Hello,

We build robotics teaching kits and sell them through school-supply dealers. We need a tracked robot car chassis, sold bare: the schools add their own boards, battery and camera. Pupils from 14 up assemble it, drive it indoors and break it, so they must be able to repair it with ordinary hand tools. We expect to sell 3,000 a year.

It has to fit our storage tray, 340 x 260 x 140 mm inside, and weigh no more than 1.5 kg. It carries 5 kg on its deck, in flat loads whose centre lies about 20 mm above it. With that load it should reach 0.45 m/s, turn on the spot on a classroom floor and climb a 25 degree ramp 2 m long. Cables on the floor call for 15 mm of ground clearance. We want 200 hours of driving from it.

The schools' equipment is fixed. They run 12 V, with driver boards that bear 5.5 A per motor. Boards are held by M3 screws. The camera turntable is a standard hobby servo, with a 40 x 20 mm body and screws at 48 x 10 mm. The battery measures 105 x 35 x 25 mm and should sit below the deck. Two small lamps at the front and two at the rear need 8 mm holes.

No edge may cut a hand. Our kits are blue, and the colour must survive being dropped in a box every day.

The complete kit should cost us no more than 50 euros to make, tooling spread over three years. We pack and assemble in-house and have a general workshop with machine tools, sheet-metal equipment, printers and a small press. Nearby suppliers do casting, plastics and rubber moulding, finishing, springs, wire goods and electronics, and we buy fasteners and motors from catalogues.

Please send us a proposal.

Regards,
Purchasing and product team

The designer's answer:

**What 5 kg and a ramp ask of each track**

I take 1.37 kg for the chassis and 0.2 kg for the battery, so 6.57 kg or 64 N in all, and allow 10% of the weight for rolling resistance. On the 25° ramp that makes 27.0 + 5.8 = 32.8 N, or 16.4 N a track. On the level it is 3.2 N a track.

The speed and the ramp limit the sprocket from both sides. A 25 mm gear motor, 34:1, turns at 200 rpm at its rated 0.49 N m. With links of 9.42 mm pitch, 0.45 m/s needs at least 15 teeth, and the ramp allows at most 19. I take 17: a pitch radius of 25.6 mm, 160 mm a turn and 0.53 m/s. The ramp then asks 16.4 N x 25.6 mm = 0.42 N m. The motor can give only about 0.29 N m continuously, and its rated torque for about a minute. A 2 m ramp takes some four seconds.

Stalled, the motor gives 1.18 N m, which pulls the track with 46 N. That is the load case for everything the track touches.

**A track that pupils can mend**

A moulded rubber belt would be quiet, but this loop is 650 mm long. It needs a large mould, and one tear scraps it. A chain of hinged links needs one small mould, and a broken link is replaced by pushing out two pins. There are 69 links a side, so 414,000 a year. An eight-impression tool makes them in 51,750 shots, about 290 hours at 20 s each. Over three years the tool serves 1.24 million links. Its price is still to be quoted, but the cost aim decides for links.

They are acetal, on 1.5 mm stainless pins. The shank turns freely, and only a short knurl under the head grips. At stall the weakest section, the walls beside the pin in four fingers, is 13.6 mm wide in all and 3.4 - 1.7 = 1.7 mm thick, and sees 46 / 23.1 = 2.0 MPa.

**Fixed axles, and a roller that takes up the slack**

Sprung arms would smooth out rough ground, but on classroom floors they add arms, pivots and springs to every road wheel for little gain. The axles are fixed: three road wheels over 172 mm, a raised front idler, a rear sprocket and a return roller.

Turning on the spot is hardest with the weight on the end road wheels, on average 86 mm from the middle. With the tracks 191 mm apart and a friction of 0.5, it then asks 0.5 x 64 x 86 / 191 = 14.4 N a track. With rolling resistance that is 17.6 N, or 0.45 N m: within the rated torque up to a friction of 0.55, so for about a minute at a time.

The idler could tension the track, but the track wraps it by about 115°. At stall in reverse it bears 2 x 46 x sin 57.5° = 78 N. At the roller the track turns by 34° at most, which gives 27 N. So the roller's bolt is clamped in an upright slot. The slot takes up 9.9 mm of track, more than one link: when the travel is used up, a link comes out and the roller starts low again.

**A frame as wide as two motors**

Both motors lie on one axis. Each takes 52 mm plus 4 mm of solder tags, so 112 of the 136 mm between the side plates is used, and the loops of lead fill most of the rest. Setting one motor ahead of the other would allow a narrower frame, but it moves one sprocket by about 25 mm and gives two different tracks. With 39 mm tracks standing 6 mm off the plates, the width comes to 230 mm, which the tray allows.

**Plates, folds and short threads**

The frame is two side plates, a top deck and four cross plates: nose deck, grille, floor plate and rear panel. A single folded tub would save screws, but the motors would then be fitted deep inside it. Separate side plates take their motors on the bench.

All are 5052-H32 aluminium, 2 mm thick. In steel of that thickness, some 490 g of plates would become 1.4 kg and break the mass limit. Steel thin enough for that limit, about 0.9 mm, fails at the screws: a flush M3 head needs a countersink 1.35 mm deep. At 3,000 a year the plates are laser cut and, except for the flat top deck, folded, with no press tools to pay for. Edges are brushed or tumbled. Blue anodising is part of the surface and cannot flake as paint does.

Two millimetres hold only four turns of M3 thread, so the deck flanges and cross-plate tabs carry self-clinching nuts, 20 in all. The frame's screws then need no loose nuts held inside it.

**A deck that keeps the load forward**

With 5 kg centred over the middle road wheels, the robot's centre of mass lies about 127 mm up and 78 mm ahead of the rear road wheels. It tips back at arctan 78 / 127 = 32°. But pupils will put a load in the middle of the deck. On a deck that ended 23 mm ahead of the middle road wheels, that place would be 52 mm behind them, and the robot would tip at about 16°. So the deck reaches 113 mm ahead. Its middle is then 7 mm behind those wheels, which moves the centre of mass back by 5.3 mm: arctan 72.7 / 127 = 30°.

A hook-and-loop strap, through two slots in line with the middle road wheels, shows where the load belongs and helps to keep it there. Drawn to 20 N, it presses the load down with 40 N. At a friction of 0.3 the deck then holds 25 N, against the 23 N of ramp and gentle start. That is too close for an assumed friction: the deck needs a non-slip mat, which isn't in the model yet.

The side plates' flanges end 36 mm ahead of those wheels, so the last 77 mm of the deck hang free. Spread evenly, 5 kg bends the sheet there with 0.6 N m, or 7 MPa. Boards on the nose deck have 29 mm of room below it.

**The overhung sprocket**

Each sprocket is two laser-cut discs held 17 mm apart by brass standoffs. The track's guide horns pass between them. A turned aluminium hub carries the discs on the motor's 4 mm D-shaft.

The track pulls 25 mm outside the motor's boss, which puts 46 N x 25 mm = 1.15 N m on the gearbox bush at stall. An outboard bearing would relieve it, but it needs a bracket round the outside of the track, which is in the way whenever a track is put on. I leave it out for cost and access, but wear in the bush stays open: if it fails the 200 hours, the motor needs a ball bearing at its output. For the same reason the roller is raised only until the slack is gone.

**Ten equal wheels on clamped bolts**

One wheel serves all ten places, each on a 626 ball bearing. An M6 bolt clamps the inner ring and two nylon spacers to the side plate. At the idler, 78 N acts 25.5 mm out: 2.0 N m. If the bolt carried that alone, its core would see about 190 MPa; an M5 would see 310 MPa.

The spacers settle under load. I estimate 700 N of lasting clamp, to be tested. It keeps the 12 mm spacer flat up to about 1.3 N m, against 0.8 N m at rated torque. In a jam the joint opens slightly, but it tips only at 700 N x 6 mm = 4.2 N m.

The wheels are turned from acetal, because a solid disc with 10 mm walls would sink in a mould. A cored moulding would be cheaper at 30,000 a year. It is the first thing to change if the cost runs over.

**Leads that cannot pull off their tags**

Each motor's two leads end in a keyed XT30 plug, tied on top of the can. The drivers' leads, which the kit packs but the model and its mass still lack, come down through a window in the deck. Both motors are wired alike but face opposite ways, so the drivers feed them opposite polarity to go ahead. Both at rated torque draw 4.8 A, so the battery lead wants a 5 A slow fuse. A single jammed track draws 5.5 A, which that fuse passes for an hour or more while the motor grows hot enough to burn a hand. Each of the two driver leads therefore has a resettable cut-out (PTC) sleeved into its red wire, and the instructions allow no other lead. It passes 1.85 A for good and opens for certain at 3.7 A, so it lets the motor's lasting 1.5 A through and ends a stall. It stays open until the driver is switched off. Whether it passes 2.4 A for a full minute, and how hot the motor is when it opens, is to be tested.

**Putting it together and taking it apart**

1. In the maker's workshop, press in the clinch nuts and bearings, and solder and tie on the motors' plugs.
2. Fit each motor and hub to its side plate.
3. Screw the cross plates to the right side, then add the left.
4. Fit sprockets and wheels.
5. Wrap on the tracks with the rollers low, close them with the last pin, then raise the rollers.
6. Screw down the top deck and draw the strap through its slots.

Four screws lift the deck off to reach the plugs and battery. To change a motor, the track, sprocket and hub come off first, since the hub is wider than the boss hole.

**Against the brief**

- Size: met, about 300 x 230 x 126 mm with the strap closed on the deck, for a tray of 340 x 260 x 140 mm. With the roller at the top of its slot the track still stays below the deck's top face.
- Mass: met as modelled, 1.37 kg of 1.5 by adding up the pieces. The drivers' leads, the deck's mat and the links' rubber pads are still to come and must share the 0.13 kg left.
- 5 kg on the deck: to be tested. The motors can move it, but the deck's flexing between the side plates, and under a hand that leans on its free front, is not worked out.
- 25° ramp: met for torque. Grip is to be tested but likely to fail: the tracks need a friction of at least tan 25° = 0.47 there, and hard acetal seldom gives over 0.35 on a smooth surface. The links need rubber pads, which make turning harder. For tipping it is met with the load strapped down on a non-slip mat over the middle road wheels, where it tips back at 32°, and with gentle starts and stops. On the ramp a start uphill at 1.3 m/s² tips it, and so does a stop as hard while backing down. The kit's instructions therefore have the schools' boards take two seconds from rest to full drive, and two back to rest. The motors' free 350 rpm make 0.93 m/s, so that is about 0.5 m/s². A load centred more than about 15 mm behind those wheels can still tip it there, and so can a board that doesn't keep the limit. The buyer has yet to say whether the schools' boards can be set to it.
- Speed: met, 0.53 m/s against 0.45.
- Turning on the spot: not shown. At an assumed friction of 0.5 it takes 0.45 of the rated 0.49 N m, for about a minute at a time; whether the cut-outs pass its 2.2 A a motor for that long is to be tested, and so are grippier floors and carpet. If it falls short, a 15-tooth sprocket asks 0.40 N m and still makes 0.47 m/s, but it too reaches the rated torque at a friction of about 0.6. If the rubber pads grip harder than that, the motors must be stronger.
- Ground clearance: met, 17 mm against 15.
- 12 V and 5.5 A per motor: met for voltage. The current has no margin at stall, which draws all 5.5 A, and a fresh battery drives more until the cut-out opens. The motor needs a lower stall current, unless the schools' boards already limit it.
- M3 boards, servo and lamps: met by 3.2 mm slots, a 20.5 x 41 mm opening with screw notches at 48 x 10 mm, and 8 mm holes.
- Battery: met; the floor plate has 36.8 mm between its tie slots for 35, and 39 mm of headroom for 25.
- Hand tools: met if spare motors come with their plugs soldered on, spare wheels with their bearings and spare plates with their clinch nuts; screwdriver, hex key, spanner, pliers and a thin pin punch for the track.
- 200 hours: to be tested. The gearbox bush is the likely limit, and neither gearbox nor hinges are sealed.
- Safe edges and lasting colour: to be tested on finished plates.
- 50 euros: not costed. The moulded links, untooled plates, single wheel design, fixed axles and overhung sprockets serve it, but all pieces and the link tool need quotes before release.

design.py (build123d, millimetres) builds the pieces and their assembly, and ends with product, the parts list, where each made piece names the folder of its shop programs. Its other words: bodies: what moves as one, the first standing still; joins: how the copies of a body hold; joints: a tree, each at 0 in the pose drawn; stops: copies that meet at the end of a range; loops: pins that close a linkage; couples: gears, screws, belts and cables; rolls: how it runs on the floor; cables: drawn only; order: each copy with the way it comes from, and how far; show: about six seconds of the product at work; along: threaded on before the wire is fixed; in_place: wound, tied or threaded where it sits; carries: the load of its use; yearly: how many are made in a year; spec: the ratings, loads, sizes and flows of such a product; drives: what moves each axis; tools: tool points with their payload. Part 1 of 2:

FILE: design.py
"""Tracked robot car chassis: an open frame of blue aluminium plates on two link tracks, one gear motor a side.

x runs forward from the middle road wheels, y to the vehicle's left, z up from the floor.
"""
import math

from build123d import *


# ---------------------------------------------------------------- sheet and frame
SHEET = 2
BEND_R = 2  # inside
BEND_OUT = BEND_R + SHEET
HEIGHT = 124
FRAME_HALF = 70  # outer faces of the side plates
INNER_HALF = FRAME_HALF - SHEET
M3_CLEAR = 3.6  # coarse series, for holes that meet across bends
M3_HEAD, M3_SINK = 5.5, 6.3  # head of an ISO 7046 M3 screw, and the ISO 15065 countersink that takes it flush
CLINCH_HOLE, CLINCH_SHANK, CLINCH_D, CLINCH_H = 4.2, 0.9, 6.3, 1.5  # the sheet is too thin for a thread: self-clinching M3 nuts in flanges and tabs
M5_CLEAR = 5.5
M6_CLEAR = 6.4  # fine series, so that the axles stand true
SLOT_W = 3.2  # the slots take M3 board screws

# ---------------------------------------------------------------- axes (x, z)
ROAD_Z = 24.5
REAR_WHEEL, MID_WHEEL, FRONT_WHEEL = (-83, ROAD_Z), (0, ROAD_Z), (89, ROAD_Z)
IDLER = (116.5, 59)
SPROCKET = (-115, 63)
ROLLER_X = -18
# The slot spans 9.9 mm of track, more than one link: a new track leaves 3.7 mm to take up, and then a link comes out and the roller starts low again.
ROLLER_SLOT = (72, 98.5)  # its upper end runs on past the nut for this

# ---------------------------------------------------------------- side plate
FLANGE_TOP = HEIGHT - SHEET
WEB_TOP = FLANGE_TOP - BEND_OUT
FLANGE_X = (-126, 36)
FLANGE_W = 8  # from the outer face
FLANGE_TAB_L, FLANGE_TAB_W = 20, 18  # under the deck
BELLY_Z, NOSE_Z = 29.5, 92.5
NOSE_X = 91  # where the nose begins to slope
LOBE_R, IDLER_LOBE_R, EAR_R = 7.5, 9, 4.5
EAR = (-125, 113)
SIDE_OUTLINE = [  # x, z, corner radius
    (-159, 51.5, 3), (-93, ROAD_Z - LOBE_R, 15), (REAR_WHEEL[0], ROAD_Z - LOBE_R, 0), (-78, 21.5, 0), (-47.5, BELLY_Z, 5),
    (-25, BELLY_Z, 5), (-2, 22, 0), (2, 21, 0), (27.5, BELLY_Z, 5), (61, BELLY_Z, 5), (86, 20.5, 0), (94.5, 19.5, 0),
    (123.5, 53.5, 0), (IDLER[0], 66.5, 0), (NOSE_X, NOSE_Z, 1), (37, NOSE_Z, 3), (22.5, 111, 4), (FLANGE_X[1], WEB_TOP - 1, 0),
    (FLANGE_X[1], WEB_TOP, 0), (FLANGE_X[0], WEB_TOP, 0), (FLANGE_X[0], EAR[1], 0), (EAR[0], EAR[1] - EAR_R, 0), (-106, 108, 15), (-94, 101.5, 3.5), (-151.5, 85.5, 7)]
SIDE_WINDOWS = [
    [(-74, 55, 4.5), (-30, 55, 4.5), (-24, 72, 4.5), (-68, 72, 4.5)],
    [(-14, 55, 4.5), (45.5, 55, 4.5), (51.5, 72, 4.5), (-8, 72, 4.5)],
    [(-4, 97.5, 3), (21, 96, 2), (2, 111, 3), (-31, 111, 2)]]
SPARE_HOLE = (-22.5, 43.5)

# ---------------------------------------------------------------- top deck
DECK_X, DECK_HALF, DECK_CORNER = (-127, 113), 67, 3  # its middle lies close to the middle road wheels, so that a load put there doesn't tip the robot on a ramp
DECK_SCREW_X, DECK_SCREW_Y = (-115, 24), 59.5
EDGE_SLOT_Y = 58.5
FRONT_SLOT = (46, 100)
STRAP_W, STRAP_T, STRAP_SLOT = 16, 1.5, (-10, 10)  # the strap holds the load over the middle road wheels
DECK_LONG_SLOTS = [  # y, from x, to x
    *[(y, *x) for y in (-EDGE_SLOT_Y, EDGE_SLOT_Y) for x in ((-103, -53.5), (-46, -16), STRAP_SLOT, FRONT_SLOT)],
    *[(y, *FRONT_SLOT) for y in (-34.5, -12.5, 12.5, 34.5)], (EDGE_SLOT_Y - 5.5, -76, -60), (32.5, -76, -60), (27, -76, -60),
    (12.5, -88, -63.5), (7, -88, -63.5), (0, -76, -64.5), (-15.5, -76, -60), (-21, -76, -61), (-34.5, -92.5, -60),
    (-34.5, -46, 5), (-47.5, -31.5, -10.5), (12.5, -24, -6.5), (7, -18, 3), (0, -24, -12.5)]
DECK_CROSS_SLOTS = [(-102, -43, 43), (-56, -43, 43), (-9, -28, -7.5), (14.5, -48, -4), (14.5, 4, 48)]  # x, from y, to y
SERVO_X, SERVO_BODY, SERVO_HOLES, SERVO_HOLE_D = -39.5, (20.5, 41), (10, 48), 4.2  # standard hobby servo: 40 x 20 body, screws 48 x 10
PLUG_WINDOW_AT, PLUG_WINDOW, PLUG_WINDOW_CORNER = (-21, 45), (20, 14), 4.5  # behind the strap

# ---------------------------------------------------------------- cross plates: a web with a tab folded down at each end
WEB_HALF = INNER_HALF - BEND_OUT
TAB_H = 13
TAB_SCREW_Z = 7.5  # below the web's face; the clinch nut lies flat beside the bend
TAB_CORNER = 2
NOSE_DECK_Z = 93
NOSE_TAB, NOSE_SCREWS = (30.5, 88), (39.5, 69)
NOSE_FRONT, NOSE_FRONT_HALF = 96.5, 59
NOSE_SLOT_X, NOSE_SLOT_Y = (46.5, 79), (8.5, 56.5)
NOSE_LIP_SLOT_X = 89.5
NOSE_LIP_SLOTS = [(-60, -26.5), (-20, 20), (26.5, 60)]
GRILLE_SLOPE = 45
GRILLE_AT = (106, 78)  # middle of its face
PANEL_HALF = 14  # grille and rear panel
GRILLE_BROW, GRILLE_BROW_HALF = 2.5, (36, 40)
GRILLE_CHIN, GRILLE_CHIN_HALF = 7.5, 45
PANEL_SCREWS = (-6, 6)
LOUVRE_STEP, LOUVRE_L, LOUVRE_W = 7.5, (77, 86, 77), 3.2
LAMP_Y, LAMP_D = 52, 8
REAR_AT, REAR_SLOPE = (-155.5, 67), -78  # the rear panel closes the tail behind the motors
FLOOR_AT = (76, 52)
FLOOR_HALF, FLOOR_SHOULDER, FLOOR_TAB_HALF = 30, 61, 17
FLOOR_SCREWS = (-10, 10)
FLOOR_SLOT_X, FLOOR_SLOT_Y = 20, (5, 55)
FLOOR_HOLE_Y, FLOOR_HOLE_D = 49, 19  # ways for leads

# ---------------------------------------------------------------- free wheels
WHEEL_D, WHEEL_W, WHEEL_EDGE = 39, 10, 0.4
WHEEL_BORE, BORE_EDGE = 10.6, 0.2  # smaller than the long spacer, which so keeps the wheel on its bearing
RELIEF_D, RELIEF_L = 13, 0.5  # clears the bearing's inner ring
BEARING_BORE, BEARING_D, BEARING_W = 6, 19, 6  # 626-2Z
BEARING_INNER_D, BEARING_SHIELD_D, SHIELD_SUNK = 10.2, 16.5, 0.3
SHIELD_RIM_W = 0.8  # the rolled rim that holds each shield in the outer ring
BEARING_PROUD = 0.5
BEARING_PRESS = 0.1
LONG_SPACER_D, LONG_SPACER_L = 12, 20
SHORT_SPACER_D, SHORT_SPACER_L = 10, 5  # it lies inside the wheel, on the inner ring
SPACER_BORE = 6.2
BEARING_Y = FRAME_HALF + LONG_SPACER_L + SHORT_SPACER_L
WHEEL_FACE_Y = BEARING_Y + BEARING_W - BEARING_PROUD
TRACK_Y = WHEEL_FACE_Y - WHEEL_W / 2

# ---------------------------------------------------------------- track
LINKS, TRACK_W = 69, 39
PIN_D, PIN_L, PIN_POINT = 1.5, 35, (0.8, 1)  # its point, across and long, draws the bores into line
PIN_KNURL_D, PIN_KNURL_L = 1.7, 1.8  # over the crests of a straight knurl; only this neck grips, in the outer knuckle, also in the widest bore
PIN_SEAT_D, PIN_EYE_D = 1.54, 1.7  # as moulded, up to 0.09 wider; the shank slips through its own link's knuckles and turns in the fingers of the link behind
PIN_LEAD_IN = 0.3  # at the bores' outer mouths; the pin's head stops in it
EYE_X = 9.3  # from bore to bore
PITCH = EYE_X + (PIN_SEAT_D + PIN_EYE_D) / 2 - PIN_D  # of the taut track, with the pins' play drawn out
KNUCKLE_R, HINGE_GAP = 1.7, 0.2
SHOE_IN, SHOE_OUT = 1.1, 0.5  # faces of the shoe from the pin line, toward the wheels and toward the ground
PATH_HALF = 5.2  # between the horns the shoe is level with the knuckles, so that the wheels roll on a flat path
KNUCKLES = [(-2.4, 2.4), (6.6, 12.2), (15.6, 17.6)]  # across, mirrored
FINGERS = [(2.6, 6.4), (12.4, 15.4)]
PIN_BORES = [(0, PIN_SEAT_D, KNUCKLES[-1][1]), (EYE_X, PIN_EYE_D, FINGERS[-1][1])]  # x, diameter, y of the outer mouths
TOOTH_HOLE = (7.7, 11.2)
WING_X = (1.3, 7.3)
GATE_RELIEF = (0.6, 2.4)  # depth and width of the notch that clears the next link's gate mark
GROUSER_H, GROUSER_FOOT, GROUSER_TIP, GROUSER_ROOT = 3.3, 1, 1.7, 2.5
GROUSER_HALF, GROUSER_TIP_HALF = 17.5, 16.8
RIB_Y = [(1.6, 3), (7.2, 7.2), (11.7, 11.7), (16.4, 15)]  # at the grouser and at the fingers: the inner and outer ribs splay
RIB_T, RIB_ROOT, RIB_H, RIB_SWEEP = 0.8, 1, 1.1, 4  # the thicker root gives 2 degrees of draft
HORN_Y, HORN_H, HORN_BASE, HORN_TOP, HORN_ROUND = 6.4, 7, (4.4, 1.9), (3.2, 1.2), 1
CORNER_R, CORNER_OUT = 10, 6  # the links lie flat until they are past the end road wheels, and then turn up more sharply than the tread

# ---------------------------------------------------------------- sprocket and motor
TEETH = 17
PITCH_R = PITCH / 2 / math.sin(math.pi / TEETH)
ROOT_R, TIP_R = PITCH_R - KNUCKLE_R, 27.3
TOOTH_ROOT_W, TOOTH_TIP_W, TOOTH_ROUND = 4.4, 1.9, 0.6
TOOTH_FOOT = math.sqrt(ROOT_R ** 2 - (TOOTH_ROOT_W / 2) ** 2)
SPOKES = 3
DISC_WINDOW_R, DISC_WINDOW_FLAT, DISC_WINDOW_ROUND = 19, 10, 2.5
STANDOFF_R, STANDOFF_L, STANDOFF_AF = 12.5, 17, 5
DISC_SINK = 5.6  # shallow, to leave a wall to the windows: these heads stand a little proud
PHASE_HOLE_R, PHASE_HOLE_D = 18.5, 2
SPOKE_ANGLE = 12  # where the foremost standoff stands, to the nearest tooth
DISC_IN_Y, DISC_OUT_Y = TRACK_Y - STANDOFF_L / 2, TRACK_Y + STANDOFF_L / 2  # the faces that bear on the standoffs
HUB_D, HUB_FLAT, HUB_PLAY, HUB_EDGE = 10, 4, 0.2, 0.4
HUB_Y = FRAME_HALF + 1
HUB_L = DISC_OUT_Y - HUB_Y
HUB_THREAD_L, SET_SCREW_Z, SET_SCREW_L = 10, (3, 7), 4  # two set screws in line on the flat share the torque and keep the hub from rocking
HUB_PILOT_D, HUB_CORE = 3.8, (4.2, 12.5)  # the drill before the reamer; diameter and depth of that before the tap
DRILL_POINT = 0.3  # of the diameter
REAM_SHORT = 0.3  # the reamer stops above the bore's floor, within the shaft's chamfer
MOTOR_D, GEARBOX_L, CAN_D, CAN_L = 25, 21, 24.4, 31  # 25 mm spur gear motor on a 370 can
MOTOR_BOSS_D, MOTOR_BOSS_L, MOTOR_BOSS_HOLE = 7, 2.5, 7.3  # the boss centres the motor in the side plate
MOTOR_HOLES, MOTOR_THREAD_L = 17, 4  # the standard face of 25 mm gear motors, two M3 holes
SHAFT_D, SHAFT_L, SHAFT_FLAT, SHAFT_FLAT_L, SHAFT_PLAY = 4, 12, 1.5, 8, 0.02  # 4 mm D-shaft
SHAFT_EDGE = 0.5
HUB_BORE_L = INNER_HALF + SHAFT_L - HUB_Y  # the bore's flat floor stops on the shaft's end, which puts the sprocket in line with the wheels
TAG_X, TAG_L, LEAD_D = 9, 4, 1.4  # solder tags and 22 AWG leads
PLUG_BODY, PLUG_KEY, PLUG_WALL, PLUG_MOUTH_L = (10.2, 5.2, 10), 1.3, 0.6, 6  # XT30: wide, high, long; its two cut corners key it
PLUG_PITCH, PLUG_PIN_D, PLUG_CUP_L = 5, 2, 3
PLUG_Y = 22  # of its back; a tie straps it on top of the motor's can, so that no pull reaches the tags
PLUG_Z = CAN_D / 2 + PLUG_BODY[1] / 2
TIE_W, TIE_T, TIE_HEAD = 2.5, 1, (5, 4.7, 3.6)

UP = (Align.CENTER, Align.CENTER, Align.MIN)
DOWN = (Align.CENTER, Align.CENTER, Align.MAX)
SIDES = (-1, 1)  # right, left


# ================================================================ sketch helpers
def rounded_outline(corners):
    """A face through (x, y, corner radius)."""
    with BuildSketch() as outline:
        Polygon(*[c[:2] for c in corners], align=None)
        for x, y, r in corners:
            if r:
                fillet(outline.vertices().sort_by_distance((x, y, 0))[0], r)
    face = outline.face()
    return face if face.normal_at().Z > 0 else -face


def slot(start, end, width=SLOT_W):
    """A slot from end to end."""
    a, b = Vector(start), Vector(end)
    with BuildSketch() as sketch:
        with Locations((a + b) / 2):
            SlotOverall((b - a).length, width, rotation=math.degrees(math.atan2(b.Y - a.Y, b.X - a.X)))
    return sketch.face()


def bend_section():
    """A quarter ring about the origin, in +x, +y."""
    with BuildSketch() as ring:
        Circle(BEND_OUT)
        Circle(BEND_R, mode=Mode.SUBTRACT)
        Rectangle(BEND_OUT, BEND_OUT, align=Align.MIN, mode=Mode.INTERSECT)
    return ring.face()


def tab_screws(at, slope, screws):
    """(x, z) of the screws of a cross plate whose face passes through at, sloping down toward the front."""
    c, s = math.cos(math.radians(slope)), math.sin(math.radians(slope))
    return [(at[0] + u * c - TAB_SCREW_Z * s, at[1] - u * s - TAB_SCREW_Z * c) for u in screws]


CROSS_PLATES = {  # name: a point of its face, slope, screws along its tabs
    "Floor plate": (FLOOR_AT, 0, FLOOR_SCREWS),
    "Rear panel": (REAR_AT, REAR_SLOPE, PANEL_SCREWS),
    "Grille": (GRILLE_AT, GRILLE_SLOPE, PANEL_SCREWS),
    "Nose deck": ((0, NOSE_DECK_Z), 0, NOSE_SCREWS)}
FRAME_SCREWS = [p for plate in CROSS_PLATES.values() for p in tab_screws(*plate)]
MOTOR_SCREWS = [(SPROCKET[0], SPROCKET[1] + s * MOTOR_HOLES / 2) for s in SIDES]
MOTOR_SPARES = [(SPROCKET[0] + s * MOTOR_HOLES / 2, SPROCKET[1]) for s in SIDES]
DECK_SCREWS = [(x, s * DECK_SCREW_Y) for s in SIDES for x in DECK_SCREW_X]


# ================================================================ frame
def side_web():
    """The upright part of a side plate, in (x, z)."""
    with BuildSketch() as web:
        add(rounded_outline(SIDE_OUTLINE))
        with Locations(REAR_WHEEL, MID_WHEEL, FRONT_WHEEL):
            Circle(LOBE_R)
        with Locations(IDLER):
            Circle(IDLER_LOBE_R)
        with Locations(EAR):
            Circle(EAR_R)
        for window in SIDE_WINDOWS:
            add(rounded_outline(window), mode=Mode.SUBTRACT)
        with Locations(REAR_WHEEL, MID_WHEEL, FRONT_WHEEL, IDLER):
            Circle(M6_CLEAR / 2, mode=Mode.SUBTRACT)
        with Locations((ROLLER_X, sum(ROLLER_SLOT) / 2)):
            SlotCenterToCenter(ROLLER_SLOT[1] - ROLLER_SLOT[0], M6_CLEAR, rotation=90, mode=Mode.SUBTRACT)
        with Locations(SPROCKET):
            Circle(MOTOR_BOSS_HOLE / 2, mode=Mode.SUBTRACT)
        with Locations(*FRAME_SCREWS, *MOTOR_SCREWS, *MOTOR_SPARES, SPARE_HOLE, EAR):
            Circle(M3_CLEAR / 2, mode=Mode.SUBTRACT)
    return web.face()


def side_flange():
    """The flat of the deck flange: x along, y from the end of the bend. A tab at each end takes a deck screw."""
    (x0, x1), lip, tab = FLANGE_X, FLANGE_W - BEND_OUT, FLANGE_TAB_W - BEND_OUT
    return rounded_outline([(x0, 0, 0), (x1, 0, 0), (x1, tab, 1), (x1 - FLANGE_TAB_L, tab, 1), (x1 - FLANGE_TAB_L, lip, 1),
                            (x0 + FLANGE_TAB_L, lip, 1), (x0 + FLANGE_TAB_L, tab, 1), (x0, tab, 1)])


def make_right_side_plate():
    """Its outer face lies on y = 0, the flange points to +y."""
    with BuildPart() as plate:
        extrude(Plane.XZ * side_web(), SHEET, dir=(0, 1, 0))
        bend = Plane((FLANGE_X[0], BEND_OUT, WEB_TOP), x_dir=(0, 0, 1), z_dir=(1, 0, 0))
        extrude(bend * bend_section(), FLANGE_X[1] - FLANGE_X[0], dir=(1, 0, 0))
        extrude(Pos(0, BEND_OUT, FLANGE_TOP) * side_flange(), SHEET, dir=(0, 0, -1))
        with Locations(Plane.XZ):
            with Locations(*FRAME_SCREWS, *MOTOR_SCREWS):
                CounterSinkHole(M3_CLEAR / 2, M3_SINK / 2, SHEET, 90)
        with Locations(*[(x, FRAME_HALF - DECK_SCREW_Y, FLANGE_TOP) for x in DECK_SCREW_X]):
            Hole(CLINCH_HOLE / 2, SHEET)
    return plate.part


def make_left_side_plate():
    with BuildPart() as plate:
        add(mirror(make_right_side_plate(), Plane.XZ, mode=Mode.PRIVATE))
    return plate.part


def deck_outline():
    with BuildSketch() as deck:
        with Locations((sum(DECK_X) / 2, 0)):
            RectangleRounded(DECK_X[1] - DECK_X[0], 2 * DECK_HALF, DECK_CORNER)
        for y, x0, x1 in DECK_LONG_SLOTS:
            add(slot((x0, y), (x1, y)), mode=Mode.SUBTRACT)
        for x, y0, y1 in DECK_CROSS_SLOTS:
            add(slot((x, y0), (x, y1)), mode=Mode.SUBTRACT)
        with Locations((SERVO_X, 0)):
            RectangleRounded(*SERVO_BODY, 1, mode=Mode.SUBTRACT)
            Rectangle(SERVO_HOLES[0], SERVO_HOLES[1], mode=Mode.SUBTRACT)
            with GridLocations(SERVO_HOLES[0], 0, 2, 1):
                SlotCenterToCenter(SERVO_HOLES[1], SERVO_HOLE_D, rotation=90, mode=Mode.SUBTRACT)
        with BuildSketch(mode=Mode.SUBTRACT) as window:
            with Locations(PLUG_WINDOW_AT):
                Rectangle(*PLUG_WINDOW)
            chamfer(window.vertices(), PLUG_WINDOW_CORNER)
        with Locations(*DECK_SCREWS):
            Circle(M3_CLEAR / 2, mode=Mode.SUBTRACT)
    return deck.face()


def make_top_deck():
    with BuildPart() as deck:
        extrude(deck_outline(), SHEET, dir=(0, 0, 1))
        with Locations(*[(x, y, SHEET) for x, y in DECK_SCREWS]):
            CounterSinkHole(M3_CLEAR / 2, M3_SINK / 2, SHEET, 90)
    return deck.part


def tab_outline(span):
    """The flat of an end tab: x along, y from the end of the bend."""
    h = TAB_H - BEND_OUT
    return rounded_outline([(span[0], 0, 0), (span[1], 0, 0), (span[1], h, TAB_CORNER), (span[0], h, TAB_CORNER)])


def cross_plate(web, span, screws):
    """The web's face lies on z = 0; the tabs hang down at both ends."""
    with BuildPart() as tab:
        bend = Plane((span[0], WEB_HALF, -BEND_OUT), x_dir=(0, 1, 0), z_dir=(1, 0, 0))
        extrude(bend * bend_section(), span[1] - span[0], dir=(1, 0, 0))
        outside = Plane((0, INNER_HALF, -BEND_OUT), x_dir=(1, 0, 0), z_dir=(0, 1, 0))
        extrude(outside * tab_outline(span), SHEET, dir=(0, -1, 0))
        with Locations(outside):
            with Locations(*[(x, TAB_SCREW_Z - BEND_OUT) for x in screws]):
                Hole(CLINCH_HOLE / 2, SHEET)
    with BuildPart() as plate:
        add(tab.part)
        mirror(about=Plane.XZ)
        extrude(web, SHEET, dir=(0, 0, -1))
    return plate.part


def symmetric(half):
    """Corners of an outline that is mirrored about y = 0."""
    return half + [(x, -y, r) for x, y, r in reversed(half) if y]


def nose_deck_web():
    with BuildSketch() as web:
        add(rounded_outline(symmetric([(NOSE_FRONT, NOSE_FRONT_HALF + 3, 4), (NOSE_TAB[1] + 2, WEB_HALF, 0), (NOSE_TAB[0], WEB_HALF, 0)])))
        for x in NOSE_SLOT_X:
            for s in SIDES:
                add(slot((x, s * NOSE_SLOT_Y[0]), (x, s * NOSE_SLOT_Y[1])), mode=Mode.SUBTRACT)
        for y0, y1 in NOSE_LIP_SLOTS:
            add(slot((NOSE_LIP_SLOT_X, y0), (NOSE_LIP_SLOT_X, y1)), mode=Mode.SUBTRACT)
    return web.face()


def make_nose_deck():
    return cross_plate(nose_deck_web(), NOSE_TAB, NOSE_SCREWS)


def panel_web(corners):
    """Three louvre slots between two lamp holes."""
    with BuildSketch() as web:
        add(rounded_outline(corners))
        for row, length in enumerate(LOUVRE_L, -1):
            add(slot((row * LOUVRE_STEP, -length / 2), (row * LOUVRE_STEP, length / 2), LOUVRE_W), mode=Mode.SUBTRACT)
        with GridLocations(0, 2 * LAMP_Y, 1, 2):
            Circle(LAMP_D / 2, mode=Mode.SUBTRACT)
    return web.face()


def grille_web():
    return panel_web(symmetric([
        (PANEL_HALF + GRILLE_CHIN, 0, 5), (PANEL_HALF, GRILLE_CHIN_HALF, 5), (PANEL_HALF, WEB_HALF, 0), (-PANEL_HALF, WEB_HALF, 0),
        (-PANEL_HALF, GRILLE_BROW_HALF[1], 2), (-PANEL_HALF - GRILLE_BROW, GRILLE_BROW_HALF[0], 2)]))


def make_grille():
    return cross_plate(grille_web(), (-PANEL_HALF, PANEL_HALF), PANEL_SCREWS)


def rear_panel_web():
    return panel_web(symmetric([(PANEL_HALF, WEB_HALF, 0), (-PANEL_HALF, WEB_HALF, 0)]))


def make_rear_panel():
    return cross_plate(rear_panel_web(), (-PANEL_HALF, PANEL_HALF), PANEL_SCREWS)


def floor_plate_web():
    with BuildSketch() as web:
        add(rounded_outline(symmetric([
            (FLOOR_HALF, FLOOR_SHOULDER, 2), (FLOOR_TAB_HALF, WEB_HALF, 0), (-FLOOR_TAB_HALF, WEB_HALF, 0), (-FLOOR_HALF, FLOOR_SHOULDER, 2)])))
        for x in (-FLOOR_SLOT_X, FLOOR_SLOT_X):
            for s in SIDES:
                add(slot((x, s * FLOOR_SLOT_Y[0]), (x, s * FLOOR_SLOT_Y[1])), mode=Mode.SUBTRACT)
        with GridLocations(0, 2 * FLOOR_HOLE_Y, 1, 2):
            Circle(FLOOR_HOLE_D / 2, mode=Mode.SUBTRACT)
    return web.face()


def make_floor_plate():
    return cross_plate(floor_plate_web(), (-FLOOR_TAB_HALF, FLOOR_TAB_HALF), FLOOR_SCREWS)


# ================================================================ sprocket
def disc_outline(keyed):
    """A tooth, a standoff and the phase hole lie on +x. keyed: with the D-hole for the hub."""
    with BuildSketch() as window:
        Circle(DISC_WINDOW_R)
        with Locations((-DISC_WINDOW_FLAT, 0)):
            Rectangle(2 * DISC_WINDOW_R, 2 * DISC_WINDOW_R, align=(Align.MIN, Align.CENTER), mode=Mode.SUBTRACT)
        fillet(window.vertices().group_by(Axis.X)[-1], DISC_WINDOW_ROUND)
    tooth = rounded_outline(symmetric([(TIP_R, TOOTH_TIP_W / 2, TOOTH_ROUND), (TOOTH_FOOT, TOOTH_ROOT_W / 2, 0)]))
    with BuildSketch() as bore:
        Circle((HUB_D + HUB_PLAY if keyed else M5_CLEAR) / 2)
        with Locations((HUB_FLAT + HUB_PLAY / 2, 0)):
            Rectangle(HUB_D, HUB_D, align=(Align.MIN, Align.CENTER), mode=Mode.SUBTRACT)
    with BuildSketch() as disc:
        Circle(ROOT_R)
        with PolarLocations(0, TEETH):
            add(tooth)
        with PolarLocations(0, SPOKES):
            add(window.sketch, mode=Mode.SUBTRACT)
        with PolarLocations(STANDOFF_R, SPOKES):
            Circle(M3_CLEAR / 2, mode=Mode.SUBTRACT)
        with Locations((PHASE_HOLE_R, 0)):
            Circle(PHASE_HOLE_D / 2, mode=Mode.SUBTRACT)
        add(bore.sketch, mode=Mode.SUBTRACT)
    return disc.face()


def sprocket_disc(keyed):
    with BuildPart() as disc:
        extrude(disc_outline(keyed), SHEET, dir=(0, 0, 1))
        with Locations((0, 0, SHEET)):
            with PolarLocations(STANDOFF_R, SPOKES):
                CounterSinkHole(M3_CLEAR / 2, DISC_SINK / 2, SHEET, 90)
    return disc.part


def make_outer_disc():
    return sprocket_disc(keyed=False)


def make_inner_disc():
    return sprocket_disc(keyed=True)


def drilled(d, depth):
    """A drill's hole with its point, down from z = 0."""
    with BuildPart(mode=Mode.PRIVATE) as hole:
        with BuildSketch(Plane.XZ):
            Polygon((0, 0), (0, -depth - DRILL_POINT * d), (d / 2, -depth), (d / 2, 0), align=None)
        revolve(axis=Axis.Z)
    return hole.part


def make_hub():
    """The motor's end lies on z = 0. The flat keys the inner disc; the set screws come from the other side."""
    with BuildPart() as hub:
        Cylinder(HUB_D / 2, HUB_L, align=UP)
        Cylinder(HUB_PILOT_D / 2, HUB_BORE_L, align=UP, mode=Mode.SUBTRACT)
        Cylinder((SHAFT_D + SHAFT_PLAY) / 2, HUB_BORE_L - REAM_SHORT, align=UP, mode=Mode.SUBTRACT)  # for a 4 mm D-shaft
        with Locations((0, 0, HUB_L)):
            add(drilled(*HUB_CORE), mode=Mode.SUBTRACT)
            Cylinder(5 / 2, HUB_THREAD_L, align=DOWN, mode=Mode.SUBTRACT)  # tapped M5
        ends = hub.edges().filter_by(GeomType.CIRCLE).group_by(Axis.Z)
        chamfer(ends[0] + ends[-1], HUB_EDGE)
        with Locations((HUB_FLAT, 0, 0)):
            Box(HUB_D, HUB_D, HUB_L, align=(Align.MIN, Align.CENTER, Align.MIN), mode=Mode.SUBTRACT)
        with Locations(*[Plane((0, 0, z), z_dir=(-1, 0, 0)) for z in SET_SCREW_Z]):
            Cylinder(3 / 2, HUB_D, align=UP, mode=Mode.SUBTRACT)  # tapped M3
    return hub.part


# ================================================================ wheel and track
def make_wheel():
    """The outer face lies on z = 0, the wheel below it."""
    with BuildPart() as wheel:
        Cylinder(WHEEL_D / 2, WHEEL_W, align=DOWN)
        CounterBoreHole(WHEEL_BORE / 2, (BEARING_D - BEARING_PRESS) / 2, BEARING_W - BEARING_PROUD)  # seat for a 626 bearing
        Hole(RELIEF_D / 2, BEARING_W - BEARING_PROUD + RELIEF_L)
        back, *_, face = wheel.edges().filter_by(GeomType.CIRCLE).group_by(Axis.Z)
        chamfer(face + back.sort_by(SortBy.RADIUS)[-1:], WHEEL_EDGE)
        chamfer(wheel.edges().filter_by(GeomType.CIRCLE).group_by(Axis.Z)[0].sort_by(SortBy.RADIUS)[0], BORE_EDGE)
    return wheel.part


def both_sides(spans):
    return sorted({*spans, *[(-b, -a) for a, b in spans]})


def tread_ribs():
    """Drafted ribs that run from the fingers and sweep up to the grouser."""
    start, end, crest = GROUSER_TIP / 2, PITCH - KNUCKLE_R - HINGE_GAP, 0.3 - GROUSER_H
    with BuildPart(mode=Mode.PRIVATE) as ribs:
        for y0, y1 in [(s * y0, s * y1) for y0, y1 in RIB_Y for s in SIDES]:
            for z, half in ((-SHOE_OUT, RIB_ROOT / 2), (crest, RIB_T / 2)):
                with BuildSketch(Plane.XY.offset(z)):
                    Polygon((start, y0 - half), (end, y1 - half), (end, y1 + half), (start, y0 + half), align=None)
            loft(ruled=True)
        with BuildSketch(Plane.XZ):
            with BuildLine():
                Polyline((RIB_SWEEP, -RIB_H), (PITCH, -RIB_H), (PITCH, -GROUSER_H), (start, -GROUSER_H), (start, crest))
                TangentArc((RIB_SWEEP, -RIB_H), (start, crest), tangent=(-1, 0))
            make_face()
        extrude(amount=TRACK_W / 2, both=True, mode=Mode.SUBTRACT)
    return ribs.part


def make_track_link():
    """Its own pin lies on the y axis, the next link's at x = PITCH; +z is toward the wheels."""
    clear = KNUCKLE_R + HINGE_GAP
    with BuildPart() as link:
        with BuildSketch(Plane.XY.offset(-SHOE_OUT)) as shoe:
            with Locations((PITCH / 2, 0)):
                Rectangle(PITCH - 2 * clear, 2 * KNUCKLES[-1][1])
            for x0, x1, spans in ((0, clear, KNUCKLES), (PITCH - clear, PITCH, FINGERS), (*WING_X, [(KNUCKLES[-1][1], TRACK_W / 2)])):
                for y0, y1 in both_sides(spans):
                    with Locations((x0, y0)):
                        Rectangle(x1 - x0, y1 - y0, align=Align.MIN)
            for y0, y1 in both_sides([TOOTH_HOLE]):
                with Locations((0, y0)):
                    Rectangle(PITCH, y1 - y0, align=Align.MIN, mode=Mode.SUBTRACT)
            with Locations((PITCH - clear, 0)):
                Rectangle(*GATE_RELIEF, align=(Align.MAX, Align.CENTER), mode=Mode.SUBTRACT)
        extrude(amount=SHOE_OUT + SHOE_IN)
        with BuildSketch():  # the wheels' path
            add(shoe.sketch_local)
            Rectangle(2 * PITCH, 2 * PATH_HALF, mode=Mode.INTERSECT)
        extrude(amount=KNUCKLE_R)
        for z, length, half in ((GROUSER_FOOT, GROUSER_ROOT, GROUSER_HALF), (GROUSER_H, GROUSER_TIP, GROUSER_TIP_HALF)):  # grouser
            with BuildSketch(Plane.XY.offset(-z)):
                Rectangle(length, 2 * half)
        loft(ruled=True)
        for y0, y1 in both_sides(FINGERS):  # room for the fingers of the link behind
            with Locations((0, (y0 + y1) / 2, -clear)):
                Box(2 * KNUCKLE_R, y1 - y0 + 2 * HINGE_GAP, clear, align=UP, mode=Mode.SUBTRACT)
        for x, spans in ((0, KNUCKLES), (PITCH, FINGERS)):
            for y0, y1 in both_sides(spans):
                with Locations((x, (y0 + y1) / 2, 0)):
                    Cylinder(KNUCKLE_R, y1 - y0, rotation=(90, 0, 0))
        add(tread_ribs())
        for s in SIDES:
            with Locations((sum(WING_X) / 2, s * (TRACK_W - RIB_T) / 2, 0)):  # rim of the wing, along its edge and across its end
                Box(WING_X[1] - WING_X[0], RIB_T, RIB_H, align=DOWN)
            with Locations((WING_X[0] + RIB_T / 2, s * (TRACK_W / 2 + KNUCKLES[-1][1]) / 2, 0)):
                Box(RIB_T, TRACK_W / 2 - KNUCKLES[-1][1], RIB_H, align=DOWN)
            with BuildPart(mode=Mode.PRIVATE) as horn:  # guide horn
                for z, size in ((SHOE_IN, HORN_BASE), (HORN_H, HORN_TOP)):
                    with BuildSketch(Plane((PITCH / 2, s * HORN_Y, z))):
                        Rectangle(*size)
                loft(ruled=True)
                fillet(horn.edges().group_by(Axis.Z)[-1].filter_by(Axis.Y), HORN_ROUND)
            add(horn.part)
        for x, d, mouth in PIN_BORES:
            with Locations(*[Plane((x, s * mouth, 0), x_dir=(1, 0, 0), z_dir=(0, s, 0)) for s in SIDES]):
                CounterSinkHole(d / 2, d / 2 + PIN_LEAD_IN, mouth, 90)
    return link.part


# ================================================================ bought parts
def cross_recess(span, depth):
    """A Phillips recess, down from z = 0."""
    with BuildPart(mode=Mode.PRIVATE) as recess:
        with BuildSketch():
            Rectangle(span, span / 4)
            Rectangle(span / 4, span)
        extrude(amount=-depth)
        Cone(span / 6, span / 2, depth, align=DOWN, mode=Mode.INTERSECT)
    return recess.part


def countersunk_screw(length, d=3, head_d=M3_HEAD):
    """ISO 7046; the head's top lies on z = 0."""
    with BuildPart() as screw:
        Cylinder(d / 2, length, align=DOWN)
        chamfer(screw.edges().group_by(Axis.Z)[0], 0.3)
        rim = (M3_SINK - head_d) / 2
        Cylinder(head_d / 2, rim, align=DOWN)
        with Locations((0, 0, -rim)):
            Cone(d / 2, head_d / 2, (head_d - d) / 2, align=DOWN)
        add(cross_recess(3, 1.6), mode=Mode.SUBTRACT)
    return screw.part


def domed_screw(d, length, head_d, head_h, rim):
    """The head bears on z = 0."""
    with BuildPart() as screw:
        with BuildSketch(Plane.XZ):
            with BuildLine():
                Polyline((0, head_h), (0, -length), (d / 2 - 0.6, -length), (d / 2, 0.6 - length), (d / 2, 0), (head_d / 2, 0), (head_d / 2, rim))
                TangentArc((0, head_h), (head_d / 2, rim), tangent=(1, 0))
            make_face()
        revolve(axis=Axis.Z)
        with Locations((0, 0, head_h)):
            add(cross_recess(d, d / 2), mode=Mode.SUBTRACT)
    return screw.part


def make_frame_screw():
    return countersunk_screw(8)


def make_motor_screw():
    return countersunk_screw(5)  # short, so that it stays clear of the gears


def make_axle_bolt():
    return domed_screw(6, 40, head_d=13, head_h=3.5, rim=0.8)


def make_hub_screw():
    return domed_screw(5, 10, head_d=9.5, head_h=3.7, rim=1.6)


def make_set_screw():
    with BuildPart() as screw:
        Cylinder(3 / 2, SET_SCREW_L, align=DOWN)
        chamfer(screw.edges().group_by(Axis.Z)[0], 0.35)
        with BuildSketch():
            RegularPolygon(1.5 / 2, 6, major_radius=False)
        extrude(amount=-1.5, mode=Mode.SUBTRACT)
    return screw.part


def hexagon(flats, height, bore):
    """A hexagon with turned corners and a thread, standing on z = 0; its flats lie across y."""
    with BuildPart(mode=Mode.PRIVATE) as body:
        Cylinder(0.58 * flats, height, align=UP)
        chamfer(body.edges().filter_by(GeomType.CIRCLE), 0.07 * flats)
        with BuildSketch():
            RegularPolygon(flats / 2, 6, major_radius=False)
            Circle(bore / 2, mode=Mode.SUBTRACT)
        extrude(amount=height, mode=Mode.INTERSECT)
    return body.part


def make_clinch_nut():
    """The body stands on z = 0, the shank below it."""
    with BuildPart() as nut:
        Cylinder(CLINCH_D / 2, CLINCH_H, align=UP)
        Cylinder(CLINCH_HOLE / 2, CLINCH_SHANK, align=DOWN)
        Hole(3 / 2)
    return nut.part


def make_motor_plug():
    """Its back lies on z = 0 with the solder cups below; the mouth opens upward."""
    with BuildPart() as plug:
        with BuildSketch() as section:
            Rectangle(*PLUG_BODY[:2])
            chamfer(section.vertices().group_by(Axis.X)[0], PLUG_KEY)
        extrude(amount=PLUG_BODY[2])
        with BuildSketch(Plane.XY.offset(PLUG_BODY[2])):
            add(section.sketch)
            offset(amount=-PLUG_WALL, kind=Kind.INTERSECTION)
        extrude(amount=-PLUG_MOUTH_L, mode=Mode.SUBTRACT)
        with Locations((0, 0, -PLUG_CUP_L)):
            with GridLocations(PLUG_PITCH, 0, 2, 1):
                Cylinder(PLUG_PIN_D / 2, PLUG_CUP_L + PLUG_BODY[2] - 1, align=UP)
    return plug.part


def make_cable_tie():
    """Drawn shut round the motor's can, whose axis is z, and the plug that lies on it toward +y; tail cut off."""
    top, r = PLUG_Z + PLUG_BODY[1] / 2, CAN_D / 2
    corners = [complex(PLUG_BODY[0] / 2, top), complex(PLUG_KEY - PLUG_BODY[0] / 2, top), complex(-PLUG_BODY[0] / 2, top - PLUG_KEY)]
    fore, aft = (r * c / abs(c) * complex(r, s * math.sqrt(abs(c) ** 2 - r ** 2)) / abs(c) for c, s in ((corners[0], -1), (corners[-1], 1)))  # where it leaves the can
    with BuildPart() as tie:
        with BuildSketch():
            with BuildLine():
                Polyline(*[(p.real, p.imag) for p in (fore, *corners, aft)])
                ThreePointArc((aft.real, aft.imag), (0, -r), (fore.real, fore.imag))
            bundle = make_face()
            offset(amount=TIE_T)
            add(bundle, mode=Mode.SUBTRACT)
        extrude(amount=TIE_W / 2, both=True)
        with Locations(Plane((-r - TIE_T / 2, 0, 0), x_dir=(0, 1, 0), z_dir=(-1, 0, 0))):
            Box(*TIE_HEAD, align=UP)
    return tie.part


def make_load_strap():
    """Closed flat round the deck, through its two strap slots; the middle of the deck's sheet lies on z = 0."""
    with BuildPart() as strap:
        Box(STRAP_W, 2 * EDGE_SLOT_Y + STRAP_T, SHEET + 2 * STRAP_T)
        Box(STRAP_W, 2 * EDGE_SLOT_Y - STRAP_T, SHEET, mode=Mode.SUBTRACT)
    return strap.part


def make_standoff():
    return hexagon(STANDOFF_AF, STANDOFF_L, 3)


def make_axle_nut():
    with BuildPart() as nut:
        add(hexagon(10, 5.2, 6))
        with Locations((0, 0, 5.2)):
            Cylinder(9.4 / 2, 1.8, align=UP)  # the collar that holds the nylon ring
        fillet(nut.edges().group_by(Axis.Z)[-1], 0.8)
        Hole(6 / 2)
    return nut.part


def sleeve(outside, bore, length):
    with BuildPart() as tube:
        Cylinder(outside / 2, length, align=UP)
        chamfer(tube.edges().filter_by(GeomType.CIRCLE), 0.2)
        Hole(bore / 2)
    return tube.part


def make_long_spacer():
    return sleeve(LONG_SPACER_D, SPACER_BORE, LONG_SPACER_L)


def make_short_spacer():
    return sleeve(SHORT_SPACER_D, SPACER_BORE, SHORT_SPACER_L)


def make_bearing_inner_ring():
    return sleeve(BEARING_INNER_D, BEARING_BORE, BEARING_W)


def make_bearing_outer_ring():
    with BuildPart() as ring:
        add(sleeve(BEARING_D, BEARING_INNER_D + 0.1, BEARING_W))
        with Locations((0, 0, 0), (0, 0, BEARING_W)):
            Cylinder(BEARING_SHIELD_D / 2, 2 * SHIELD_SUNK, mode=Mode.SUBTRACT)
        with BuildSketch(Plane.XY, Plane.XY.offset(BEARING_W)):
            Circle(BEARING_SHIELD_D / 2)
            Circle(BEARING_SHIELD_D / 2 - SHIELD_RIM_W, mode=Mode.SUBTRACT)
        extrude(amount=2 * SHIELD_SUNK, both=True, mode=Mode.SUBTRACT)
    return ring.part


def make_track_pin():
    """The head's top lies on z = 0."""
    head, neck, shank = PIN_SEAT_D / 2 + PIN_LEAD_IN, PIN_KNURL_D / 2, PIN_D / 2
    with BuildPart() as pin:
        with BuildSketch(Plane.XZ):  # the knurl is drawn plain, at its crests
            Polygon((0, 0), (0, -PIN_L), (PIN_POINT[0] / 2, -PIN_L), (shank, PIN_POINT[1] - PIN_L), (shank, -PIN_KNURL_L), (neck, -PIN_KNURL_L),
                    (neck, neck - head), (head, 0), align=None)
        revolve(axis=Axis.Z)
    return pin.part


def make_gear_motor():
    """The gearbox's face lies on z = 0, the motor below it."""
    end = -GEARBOX_L - CAN_L
    with BuildPart() as motor:
        Cylinder(MOTOR_D / 2, GEARBOX_L, align=DOWN)
        with Locations((0, 0, -GEARBOX_L)):
            Cylinder(CAN_D / 2, CAN_L, align=DOWN)
        fillet(motor.edges().group_by(Axis.Z)[0], 0.8)
        for z in (-4, 3 - GEARBOX_L, end + 2.5):  # seams of the gearbox's end plates and of the brush cap
            with BuildSketch(Plane.XY.offset(z)):
                Circle(MOTOR_D)
                Circle(CAN_D / 2 - 0.2, mode=Mode.SUBTRACT)
            extrude(amount=0.3, mode=Mode.SUBTRACT)
        Cylinder(MOTOR_BOSS_D / 2, MOTOR_BOSS_L, align=UP)
        with Locations((0, 0, end)):
            Cylinder(6.5 / 2, 2, align=DOWN)  # rear bearing
            with GridLocations(2 * TAG_X, 0, 2, 1):
                Box(0.5, 2.5, TAG_L, align=DOWN)  # solder tags
        Cylinder(SHAFT_D / 2 + 0.02, 12, mode=Mode.SUBTRACT)
        with GridLocations(0, MOTOR_HOLES, 1, 2):
            Cylinder(3 / 2, MOTOR_THREAD_L, align=DOWN, mode=Mode.SUBTRACT)
    return motor.part


def make_motor_shaft():
    with BuildPart() as shaft:
        with Locations((0, 0, SHAFT_L)):
            Cylinder(SHAFT_D / 2, SHAFT_L + 5.9, align=DOWN)
        chamfer(shaft.edges().group_by(Axis.Z)[-1], SHAFT_EDGE)
        with Locations((-SHAFT_FLAT, 0, SHAFT_L)):
            Box(SHAFT_D, SHAFT_D, SHAFT_FLAT_L, align=(Align.MAX, Align.CENTER, Align.MAX), mode=Mode.SUBTRACT)
    return shaft.part


# ================================================================ the track's way round the wheels; points are x + z j
def track_line(roller_z):
    """The pins' line, forward from under the middle road wheel, as a function of the length along it."""
    r = WHEEL_D / 2 + KNUCKLE_R
    wrapped = math.hypot(r, PITCH / 2)  # each link touches the tread with its middle
    front, rear = (complex(*at) + complex(out, CORNER_R - r) for at, out in ((FRONT_WHEEL, CORNER_OUT), (REAR_WHEEL, -CORNER_OUT)))
    wheels = [(complex(*MID_WHEEL), r), (front, CORNER_R), (complex(*IDLER), wrapped), (complex(ROLLER_X, roller_z), wrapped),
              (complex(*SPROCKET), PITCH_R), (rear, CORNER_R)]
    runs, heading = [], 0
    for (a, ra), (b, rb) in zip(wheels, wheels[1:] + wheels[:1]):
        way = math.atan2((b - a).imag, (b - a).real) - math.asin((rb - ra) / abs(b - a))
        turn = (way - heading + 1e-9) % math.tau
        runs.append((a, ra, heading, turn, math.sqrt(abs(b - a) ** 2 - (rb - ra) ** 2)))
        heading += turn

    loop = sum(radius * turn + straight for _, radius, _, turn, straight in runs)

    def point(s):
        s %= loop
        for centre, radius, start, turn, straight in runs:
            if s <= radius * turn + straight + 1e-9:
                angle = start + min(s / radius, turn)
                return centre + complex(math.cos(angle), math.sin(angle)) * complex(max(s - radius * turn, 0), -radius)
            s -= radius * turn + straight
    return point


def taut_track(run=0):
    """The pins in the way they run, back from under the front road wheel, and the first once more, after the robot has driven so far;
    and the height of roller at which the loop just closes."""
    roller_z = ROLLER_SLOT[1]
    for _ in range(8):
        point, s = track_line(roller_z), FIRST_PIN_X - run
        pins = [point(s)]
        for _ in range(LINKS):
            for _ in range(8):  # step on until the chord is one pitch
                s -= PITCH - abs(point(s) - pins[-1])
            pins.append(point(s))
        roller_z += 2 * (pins[0] - pins[-1]).real  # the roller takes up half of its rise
    return pins, roller_z


def angle_of(v):
    return math.degrees(math.atan2(v.imag, v.real))


def flat(v):
    return v.real, 0, v.imag


def hinge_bends(pins):
    """How far the track bends toward the wheels at each pin."""
    links = [b - a for a, b in zip(pins, pins[1:])]
    return [angle_of(before / link) for before, link in zip(links[-1:] + links, links)]


FIRST_PIN_X = FRONT_WHEEL[0] - 2.7
PINS = taut_track()[0]
ROLLER = (ROLLER_X, min(taut_track(PITCH * k / 8)[1] for k in range(8)))  # set for the tightest place of the links
WHEELS = {"rear road wheel": REAR_WHEEL, "middle road wheel": MID_WHEEL, "front road wheel": FRONT_WHEEL, "idler": IDLER, "return roller": ROLLER}


def sprocket_angle(pins):
    """Of the phase hole, when the teeth's leading flanks bear on the knuckles."""
    foot, tip = complex(TOOTH_FOOT, TOOTH_ROOT_W / 2), complex(TIP_R, TOOTH_TIP_W / 2)
    normal = (tip - foot) / abs(tip - foot) * 1j
    lead = angle_of(normal) - math.degrees(math.acos(((foot / normal).real + KNUCKLE_R) / PITCH_R))  # of a knuckle that touches the flank
    tooth, seated = 360 / TEETH, angle_of(min(pins, key=lambda p: p.real) - complex(*SPROCKET)) + lead
    return seated + tooth * round((SPOKE_ANGLE + 360 / SPOKES - seated) / tooth)


# ================================================================ places
def outward(at, y, side, angle=0):
    """On the axis through at = (x, z), y from the middle; z points outward, x lies angle above forward."""
    a = math.radians(angle)
    return Plane((at[0], side * y, at[1]), x_dir=(math.cos(a), 0, math.sin(a)), z_dir=(0, side, 0)).location


def inward(at, y, side, angle=0):
    return outward(at, y, side, angle) * Rot(180, 0, 0)


def across_frame(name):
    at, slope, _ = CROSS_PLATES[name]
    return Location((at[0], 0, at[1]), (0, slope, 0))

PHASE = sprocket_angle(PINS)
AXLES = [(at, s) for s in SIDES for at in WHEELS.values()]
STANDOFFS = [((SPROCKET[0] + STANDOFF_R * math.cos(a), SPROCKET[1] + STANDOFF_R * math.sin(a)), s)
             for s in SIDES for a in (math.radians(PHASE + k * 360 / SPOKES) for k in range(SPOKES))]
TAB_SCREW_PLACES = [(at, s) for s in SIDES for at in FRAME_SCREWS]
LINK_PLACES = [Plane((a.real, s * TRACK_Y, a.imag), x_dir=flat(b - a), z_dir=flat((a - b) * 1j)).location for s in SIDES for a, b in zip(PINS, PINS[1:])]
PIN_PLACES = [outward((a.real, a.imag), TRACK_Y + KNUCKLES[-1][1], s) for s in SIDES for a in PINS[:-1]]
ON_CANS = [Plane((SPROCKET[0], s * PLUG_Y, SPROCKET[1]), x_dir=(-s, 0, 0), z_dir=(0, s, 0)).location for s in SIDES]  # y points up
PROUD = (M3_SINK - DISC_SINK) / 2  # of the sprocket screws' heads

if __name__ == "__main__":
    screw, motor_screw, plug, tie = make_frame_screw(), make_motor_screw(), make_motor_plug(), make_cable_tie()
    motor, shaft, hub, set_screw, hub_screw = make_gear_motor(), make_motor_shaft(), make_hub(), make_set_screw(), make_hub_screw()
    inner_disc, outer_disc, standoff = make_inner_disc(), make_outer_disc(), make_standoff()
    wheel, inner_ring, outer_ring = make_wheel(), make_bearing_inner_ring(), make_bearing_outer_ring()
    bolt, lock_nut, long_spacer, short_spacer = make_axle_bolt(), make_axle_nut(), make_long_spacer(), make_short_spacer()
    link, pin, clinch_nut = make_track_link(), make_track_pin(), make_clinch_nut()
    assembly = Compound(children=[
        Location((0, -FRAME_HALF, 0)) * make_right_side_plate(),  # Right side plate-1
        Location((0, FRAME_HALF, 0)) * make_left_side_plate(),  # Left side plate-1
        Location((0, 0, FLANGE_TOP)) * make_top_deck(),  # Top deck-1
        Location((0, 0, FLANGE_TOP + SHEET / 2)) * make_load_strap(),  # Load strap-1
        across_frame("Nose deck") * make_nose_deck(),  # Nose deck-1
        across_frame("Grille") * make_grille(),  # Grille-1
        across_frame("Floor plate") * make_floor_plate(),  # Floor plate-1
        across_frame("Rear panel") * make_rear_panel(),  # Rear panel-1
        *[outward(at, FRAME_HALF, s) * screw for at, s in TAB_SCREW_PLACES],  # Frame screw
        *[Location((x, y, HEIGHT)) * screw for x, y in DECK_SCREWS],  # Deck screw
        *[Location((x, y, FLANGE_TOP - SHEET), (180, 0, 0)) * clinch_nut for x, y in DECK_SCREWS],  # Clinch nut
        *[inward(at, INNER_HALF - SHEET, s) * clinch_nut for at, s in TAB_SCREW_PLACES],  # Clinch nut
        *[place * Location((0, 0, INNER_HALF - PLUG_Y)) * motor for place in ON_CANS],  # Gear motor
        *[outward(SPROCKET, INNER_HALF, s, PHASE) * shaft for s in SIDES],  # Motor shaft
        *[outward(at, FRAME_HALF, s) * motor_screw for s in SIDES for at in MOTOR_SCREWS],  # Motor screw
        *[place * Location((0, PLUG_Z, 0)) * plug for place in ON_CANS],  # Motor plug
        *[place * Location((0, 0, TIE_W)) * tie for place in ON_CANS],  # Cable tie
        *[outward(SPROCKET, HUB_Y, s, PHASE) * hub for s in SIDES],  # Hub
        *[outward(SPROCKET, HUB_Y, s, PHASE) * Location((-SHAFT_FLAT - SET_SCREW_L, 0, z), (0, -90, 0)) * set_screw for s in SIDES for z in SET_SCREW_Z],  # Set screw
        *[inward(SPROCKET, DISC_IN_Y, s, PHASE) * inner_disc for s in SIDES],  # Inner sprocket disc
        *[outward(SPROCKET, DISC_OUT_Y, s, PHASE) * outer_disc for s in SIDES],  # Outer sprocket disc
        *[outward(at, DISC_IN_Y, s, PHASE) * standoff for at, s in STANDOFFS],  # Standoff
        *[inward(at, DISC_IN_Y - SHEET - PROUD, s) * screw for at, s in STANDOFFS],  # Sprocket screw
        *[outward(at, DISC_OUT_Y + SHEET + PROUD, s) * screw for at, s in STANDOFFS],  # Sprocket screw
        *[outward(SPROCKET, DISC_OUT_Y + SHEET, s, PHASE) * hub_screw for s in SIDES],  # Hub screw
        *[outward(at, WHEEL_FACE_Y, s) * wheel for at, s in AXLES],  # Wheel
        *[outward(at, BEARING_Y, s) * outer_ring for at, s in AXLES],  # Bearing outer ring
        *[outward(at, BEARING_Y, s) * inner_ring for at, s in AXLES],  # Bearing inner ring
        *[outward(at, BEARING_Y + BEARING_W, s) * bolt for at, s in AXLES],  # Axle bolt
        *[outward(at, FRAME_HALF + LONG_SPACER_L, s) * short_spacer for at, s in AXLES],  # Short spacer
        *[outward(at, FRAME_HALF, s) * long_spacer for at, s in AXLES],  # Long spacer
        *[inward(at, INNER_HALF, s) * lock_nut for at, s in AXLES],  # Axle nut
        *[place * link for place in LINK_PLACES],  # Track link
        *[place * pin for place in PIN_PLACES],  # Track pin
    ])


# ================================================================ product
def copies(name, numbers):
    return [f"{name}-{n}" for n in numbers]


def of_side(name, each, side, skip=0):
    """The copies of a piece that has so many on each side; the right side's come first."""
    first = skip + 1 + each * (side > 0)
    return copies(name, range(first, first + each))


def thread(d, pitch, start, end, male=False):
    return {"male": male, "d": d, "pitch": pitch, "from": list(start), "to": list(end)}


def blue_plate(folder):
    return {"folder": folder, "material": "aluminium 5052-H32", "finish": "#1c2cb8 anodised aluminium"}


def bought_screw(name, d, pitch, start, length, grams):
    return {"bought": name, "material": "steel", "finish": "nickel", "grams": grams, "threads": [thread(d, pitch, (0, 0, -start), (0, 0, -length), male=True)]}


def hinge(name, on, moves, at, side):
    return {"name": name, "type": "hinge", "on": on, "moves": moves, "at": [at[0], side * TRACK_Y, at[1]], "axis": [0, 1, 0]}


def put(names, way, travel):
    return {"put": names, "from": list(way), "travel": travel}


def put_by(names, *moves):
    return {"put": names, "path": [list(move) for move in moves]}


SIDE_NAME = {-1: "right", 1: "left"}
MOTOR = "gear motor 25 mm, 370 brushed, 34:1 spur gearbox, 12 V, 350 rpm, 0.49 N m rated, 1.18 N m stall"
M3X8 = bought_screw("countersunk screw ISO 7046 M3x8, cross recess, thread lock", 3, 0.5, 1.65, 8, 0.5)
NYLON = {"material": "PA6", "finish": "#dcdad0 plastic"}
HINGE_RANGE = (-30, 50)  # as far as two free links fold, away from the wheels and toward them
BENDS = hinge_bends(PINS)
SEATED = min(range(LINKS), key=lambda k: PINS[k].real)  # the link whose knuckle lies behind the sprocket's axis
ON_ROLLER = min(range(LINKS), key=lambda k: abs((PINS[k] + PINS[k + 1]) / 2 - complex(ROLLER[0], ROLLER[1] + WHEEL_D / 2)))
CLOSING_LINK = ON_ROLLER + 7  # the loop is closed in the middle of the upper front run, by a link that is swung in from inside
TAG_Y = INNER_HALF - GEARBOX_L - CAN_L - TAG_L
bodies, joints, stops, loops, couples, drives, cables, joins = {"frame": []}, [], [], [], [], [], [], []
side_steps, gear_steps, track_steps = [], [], []
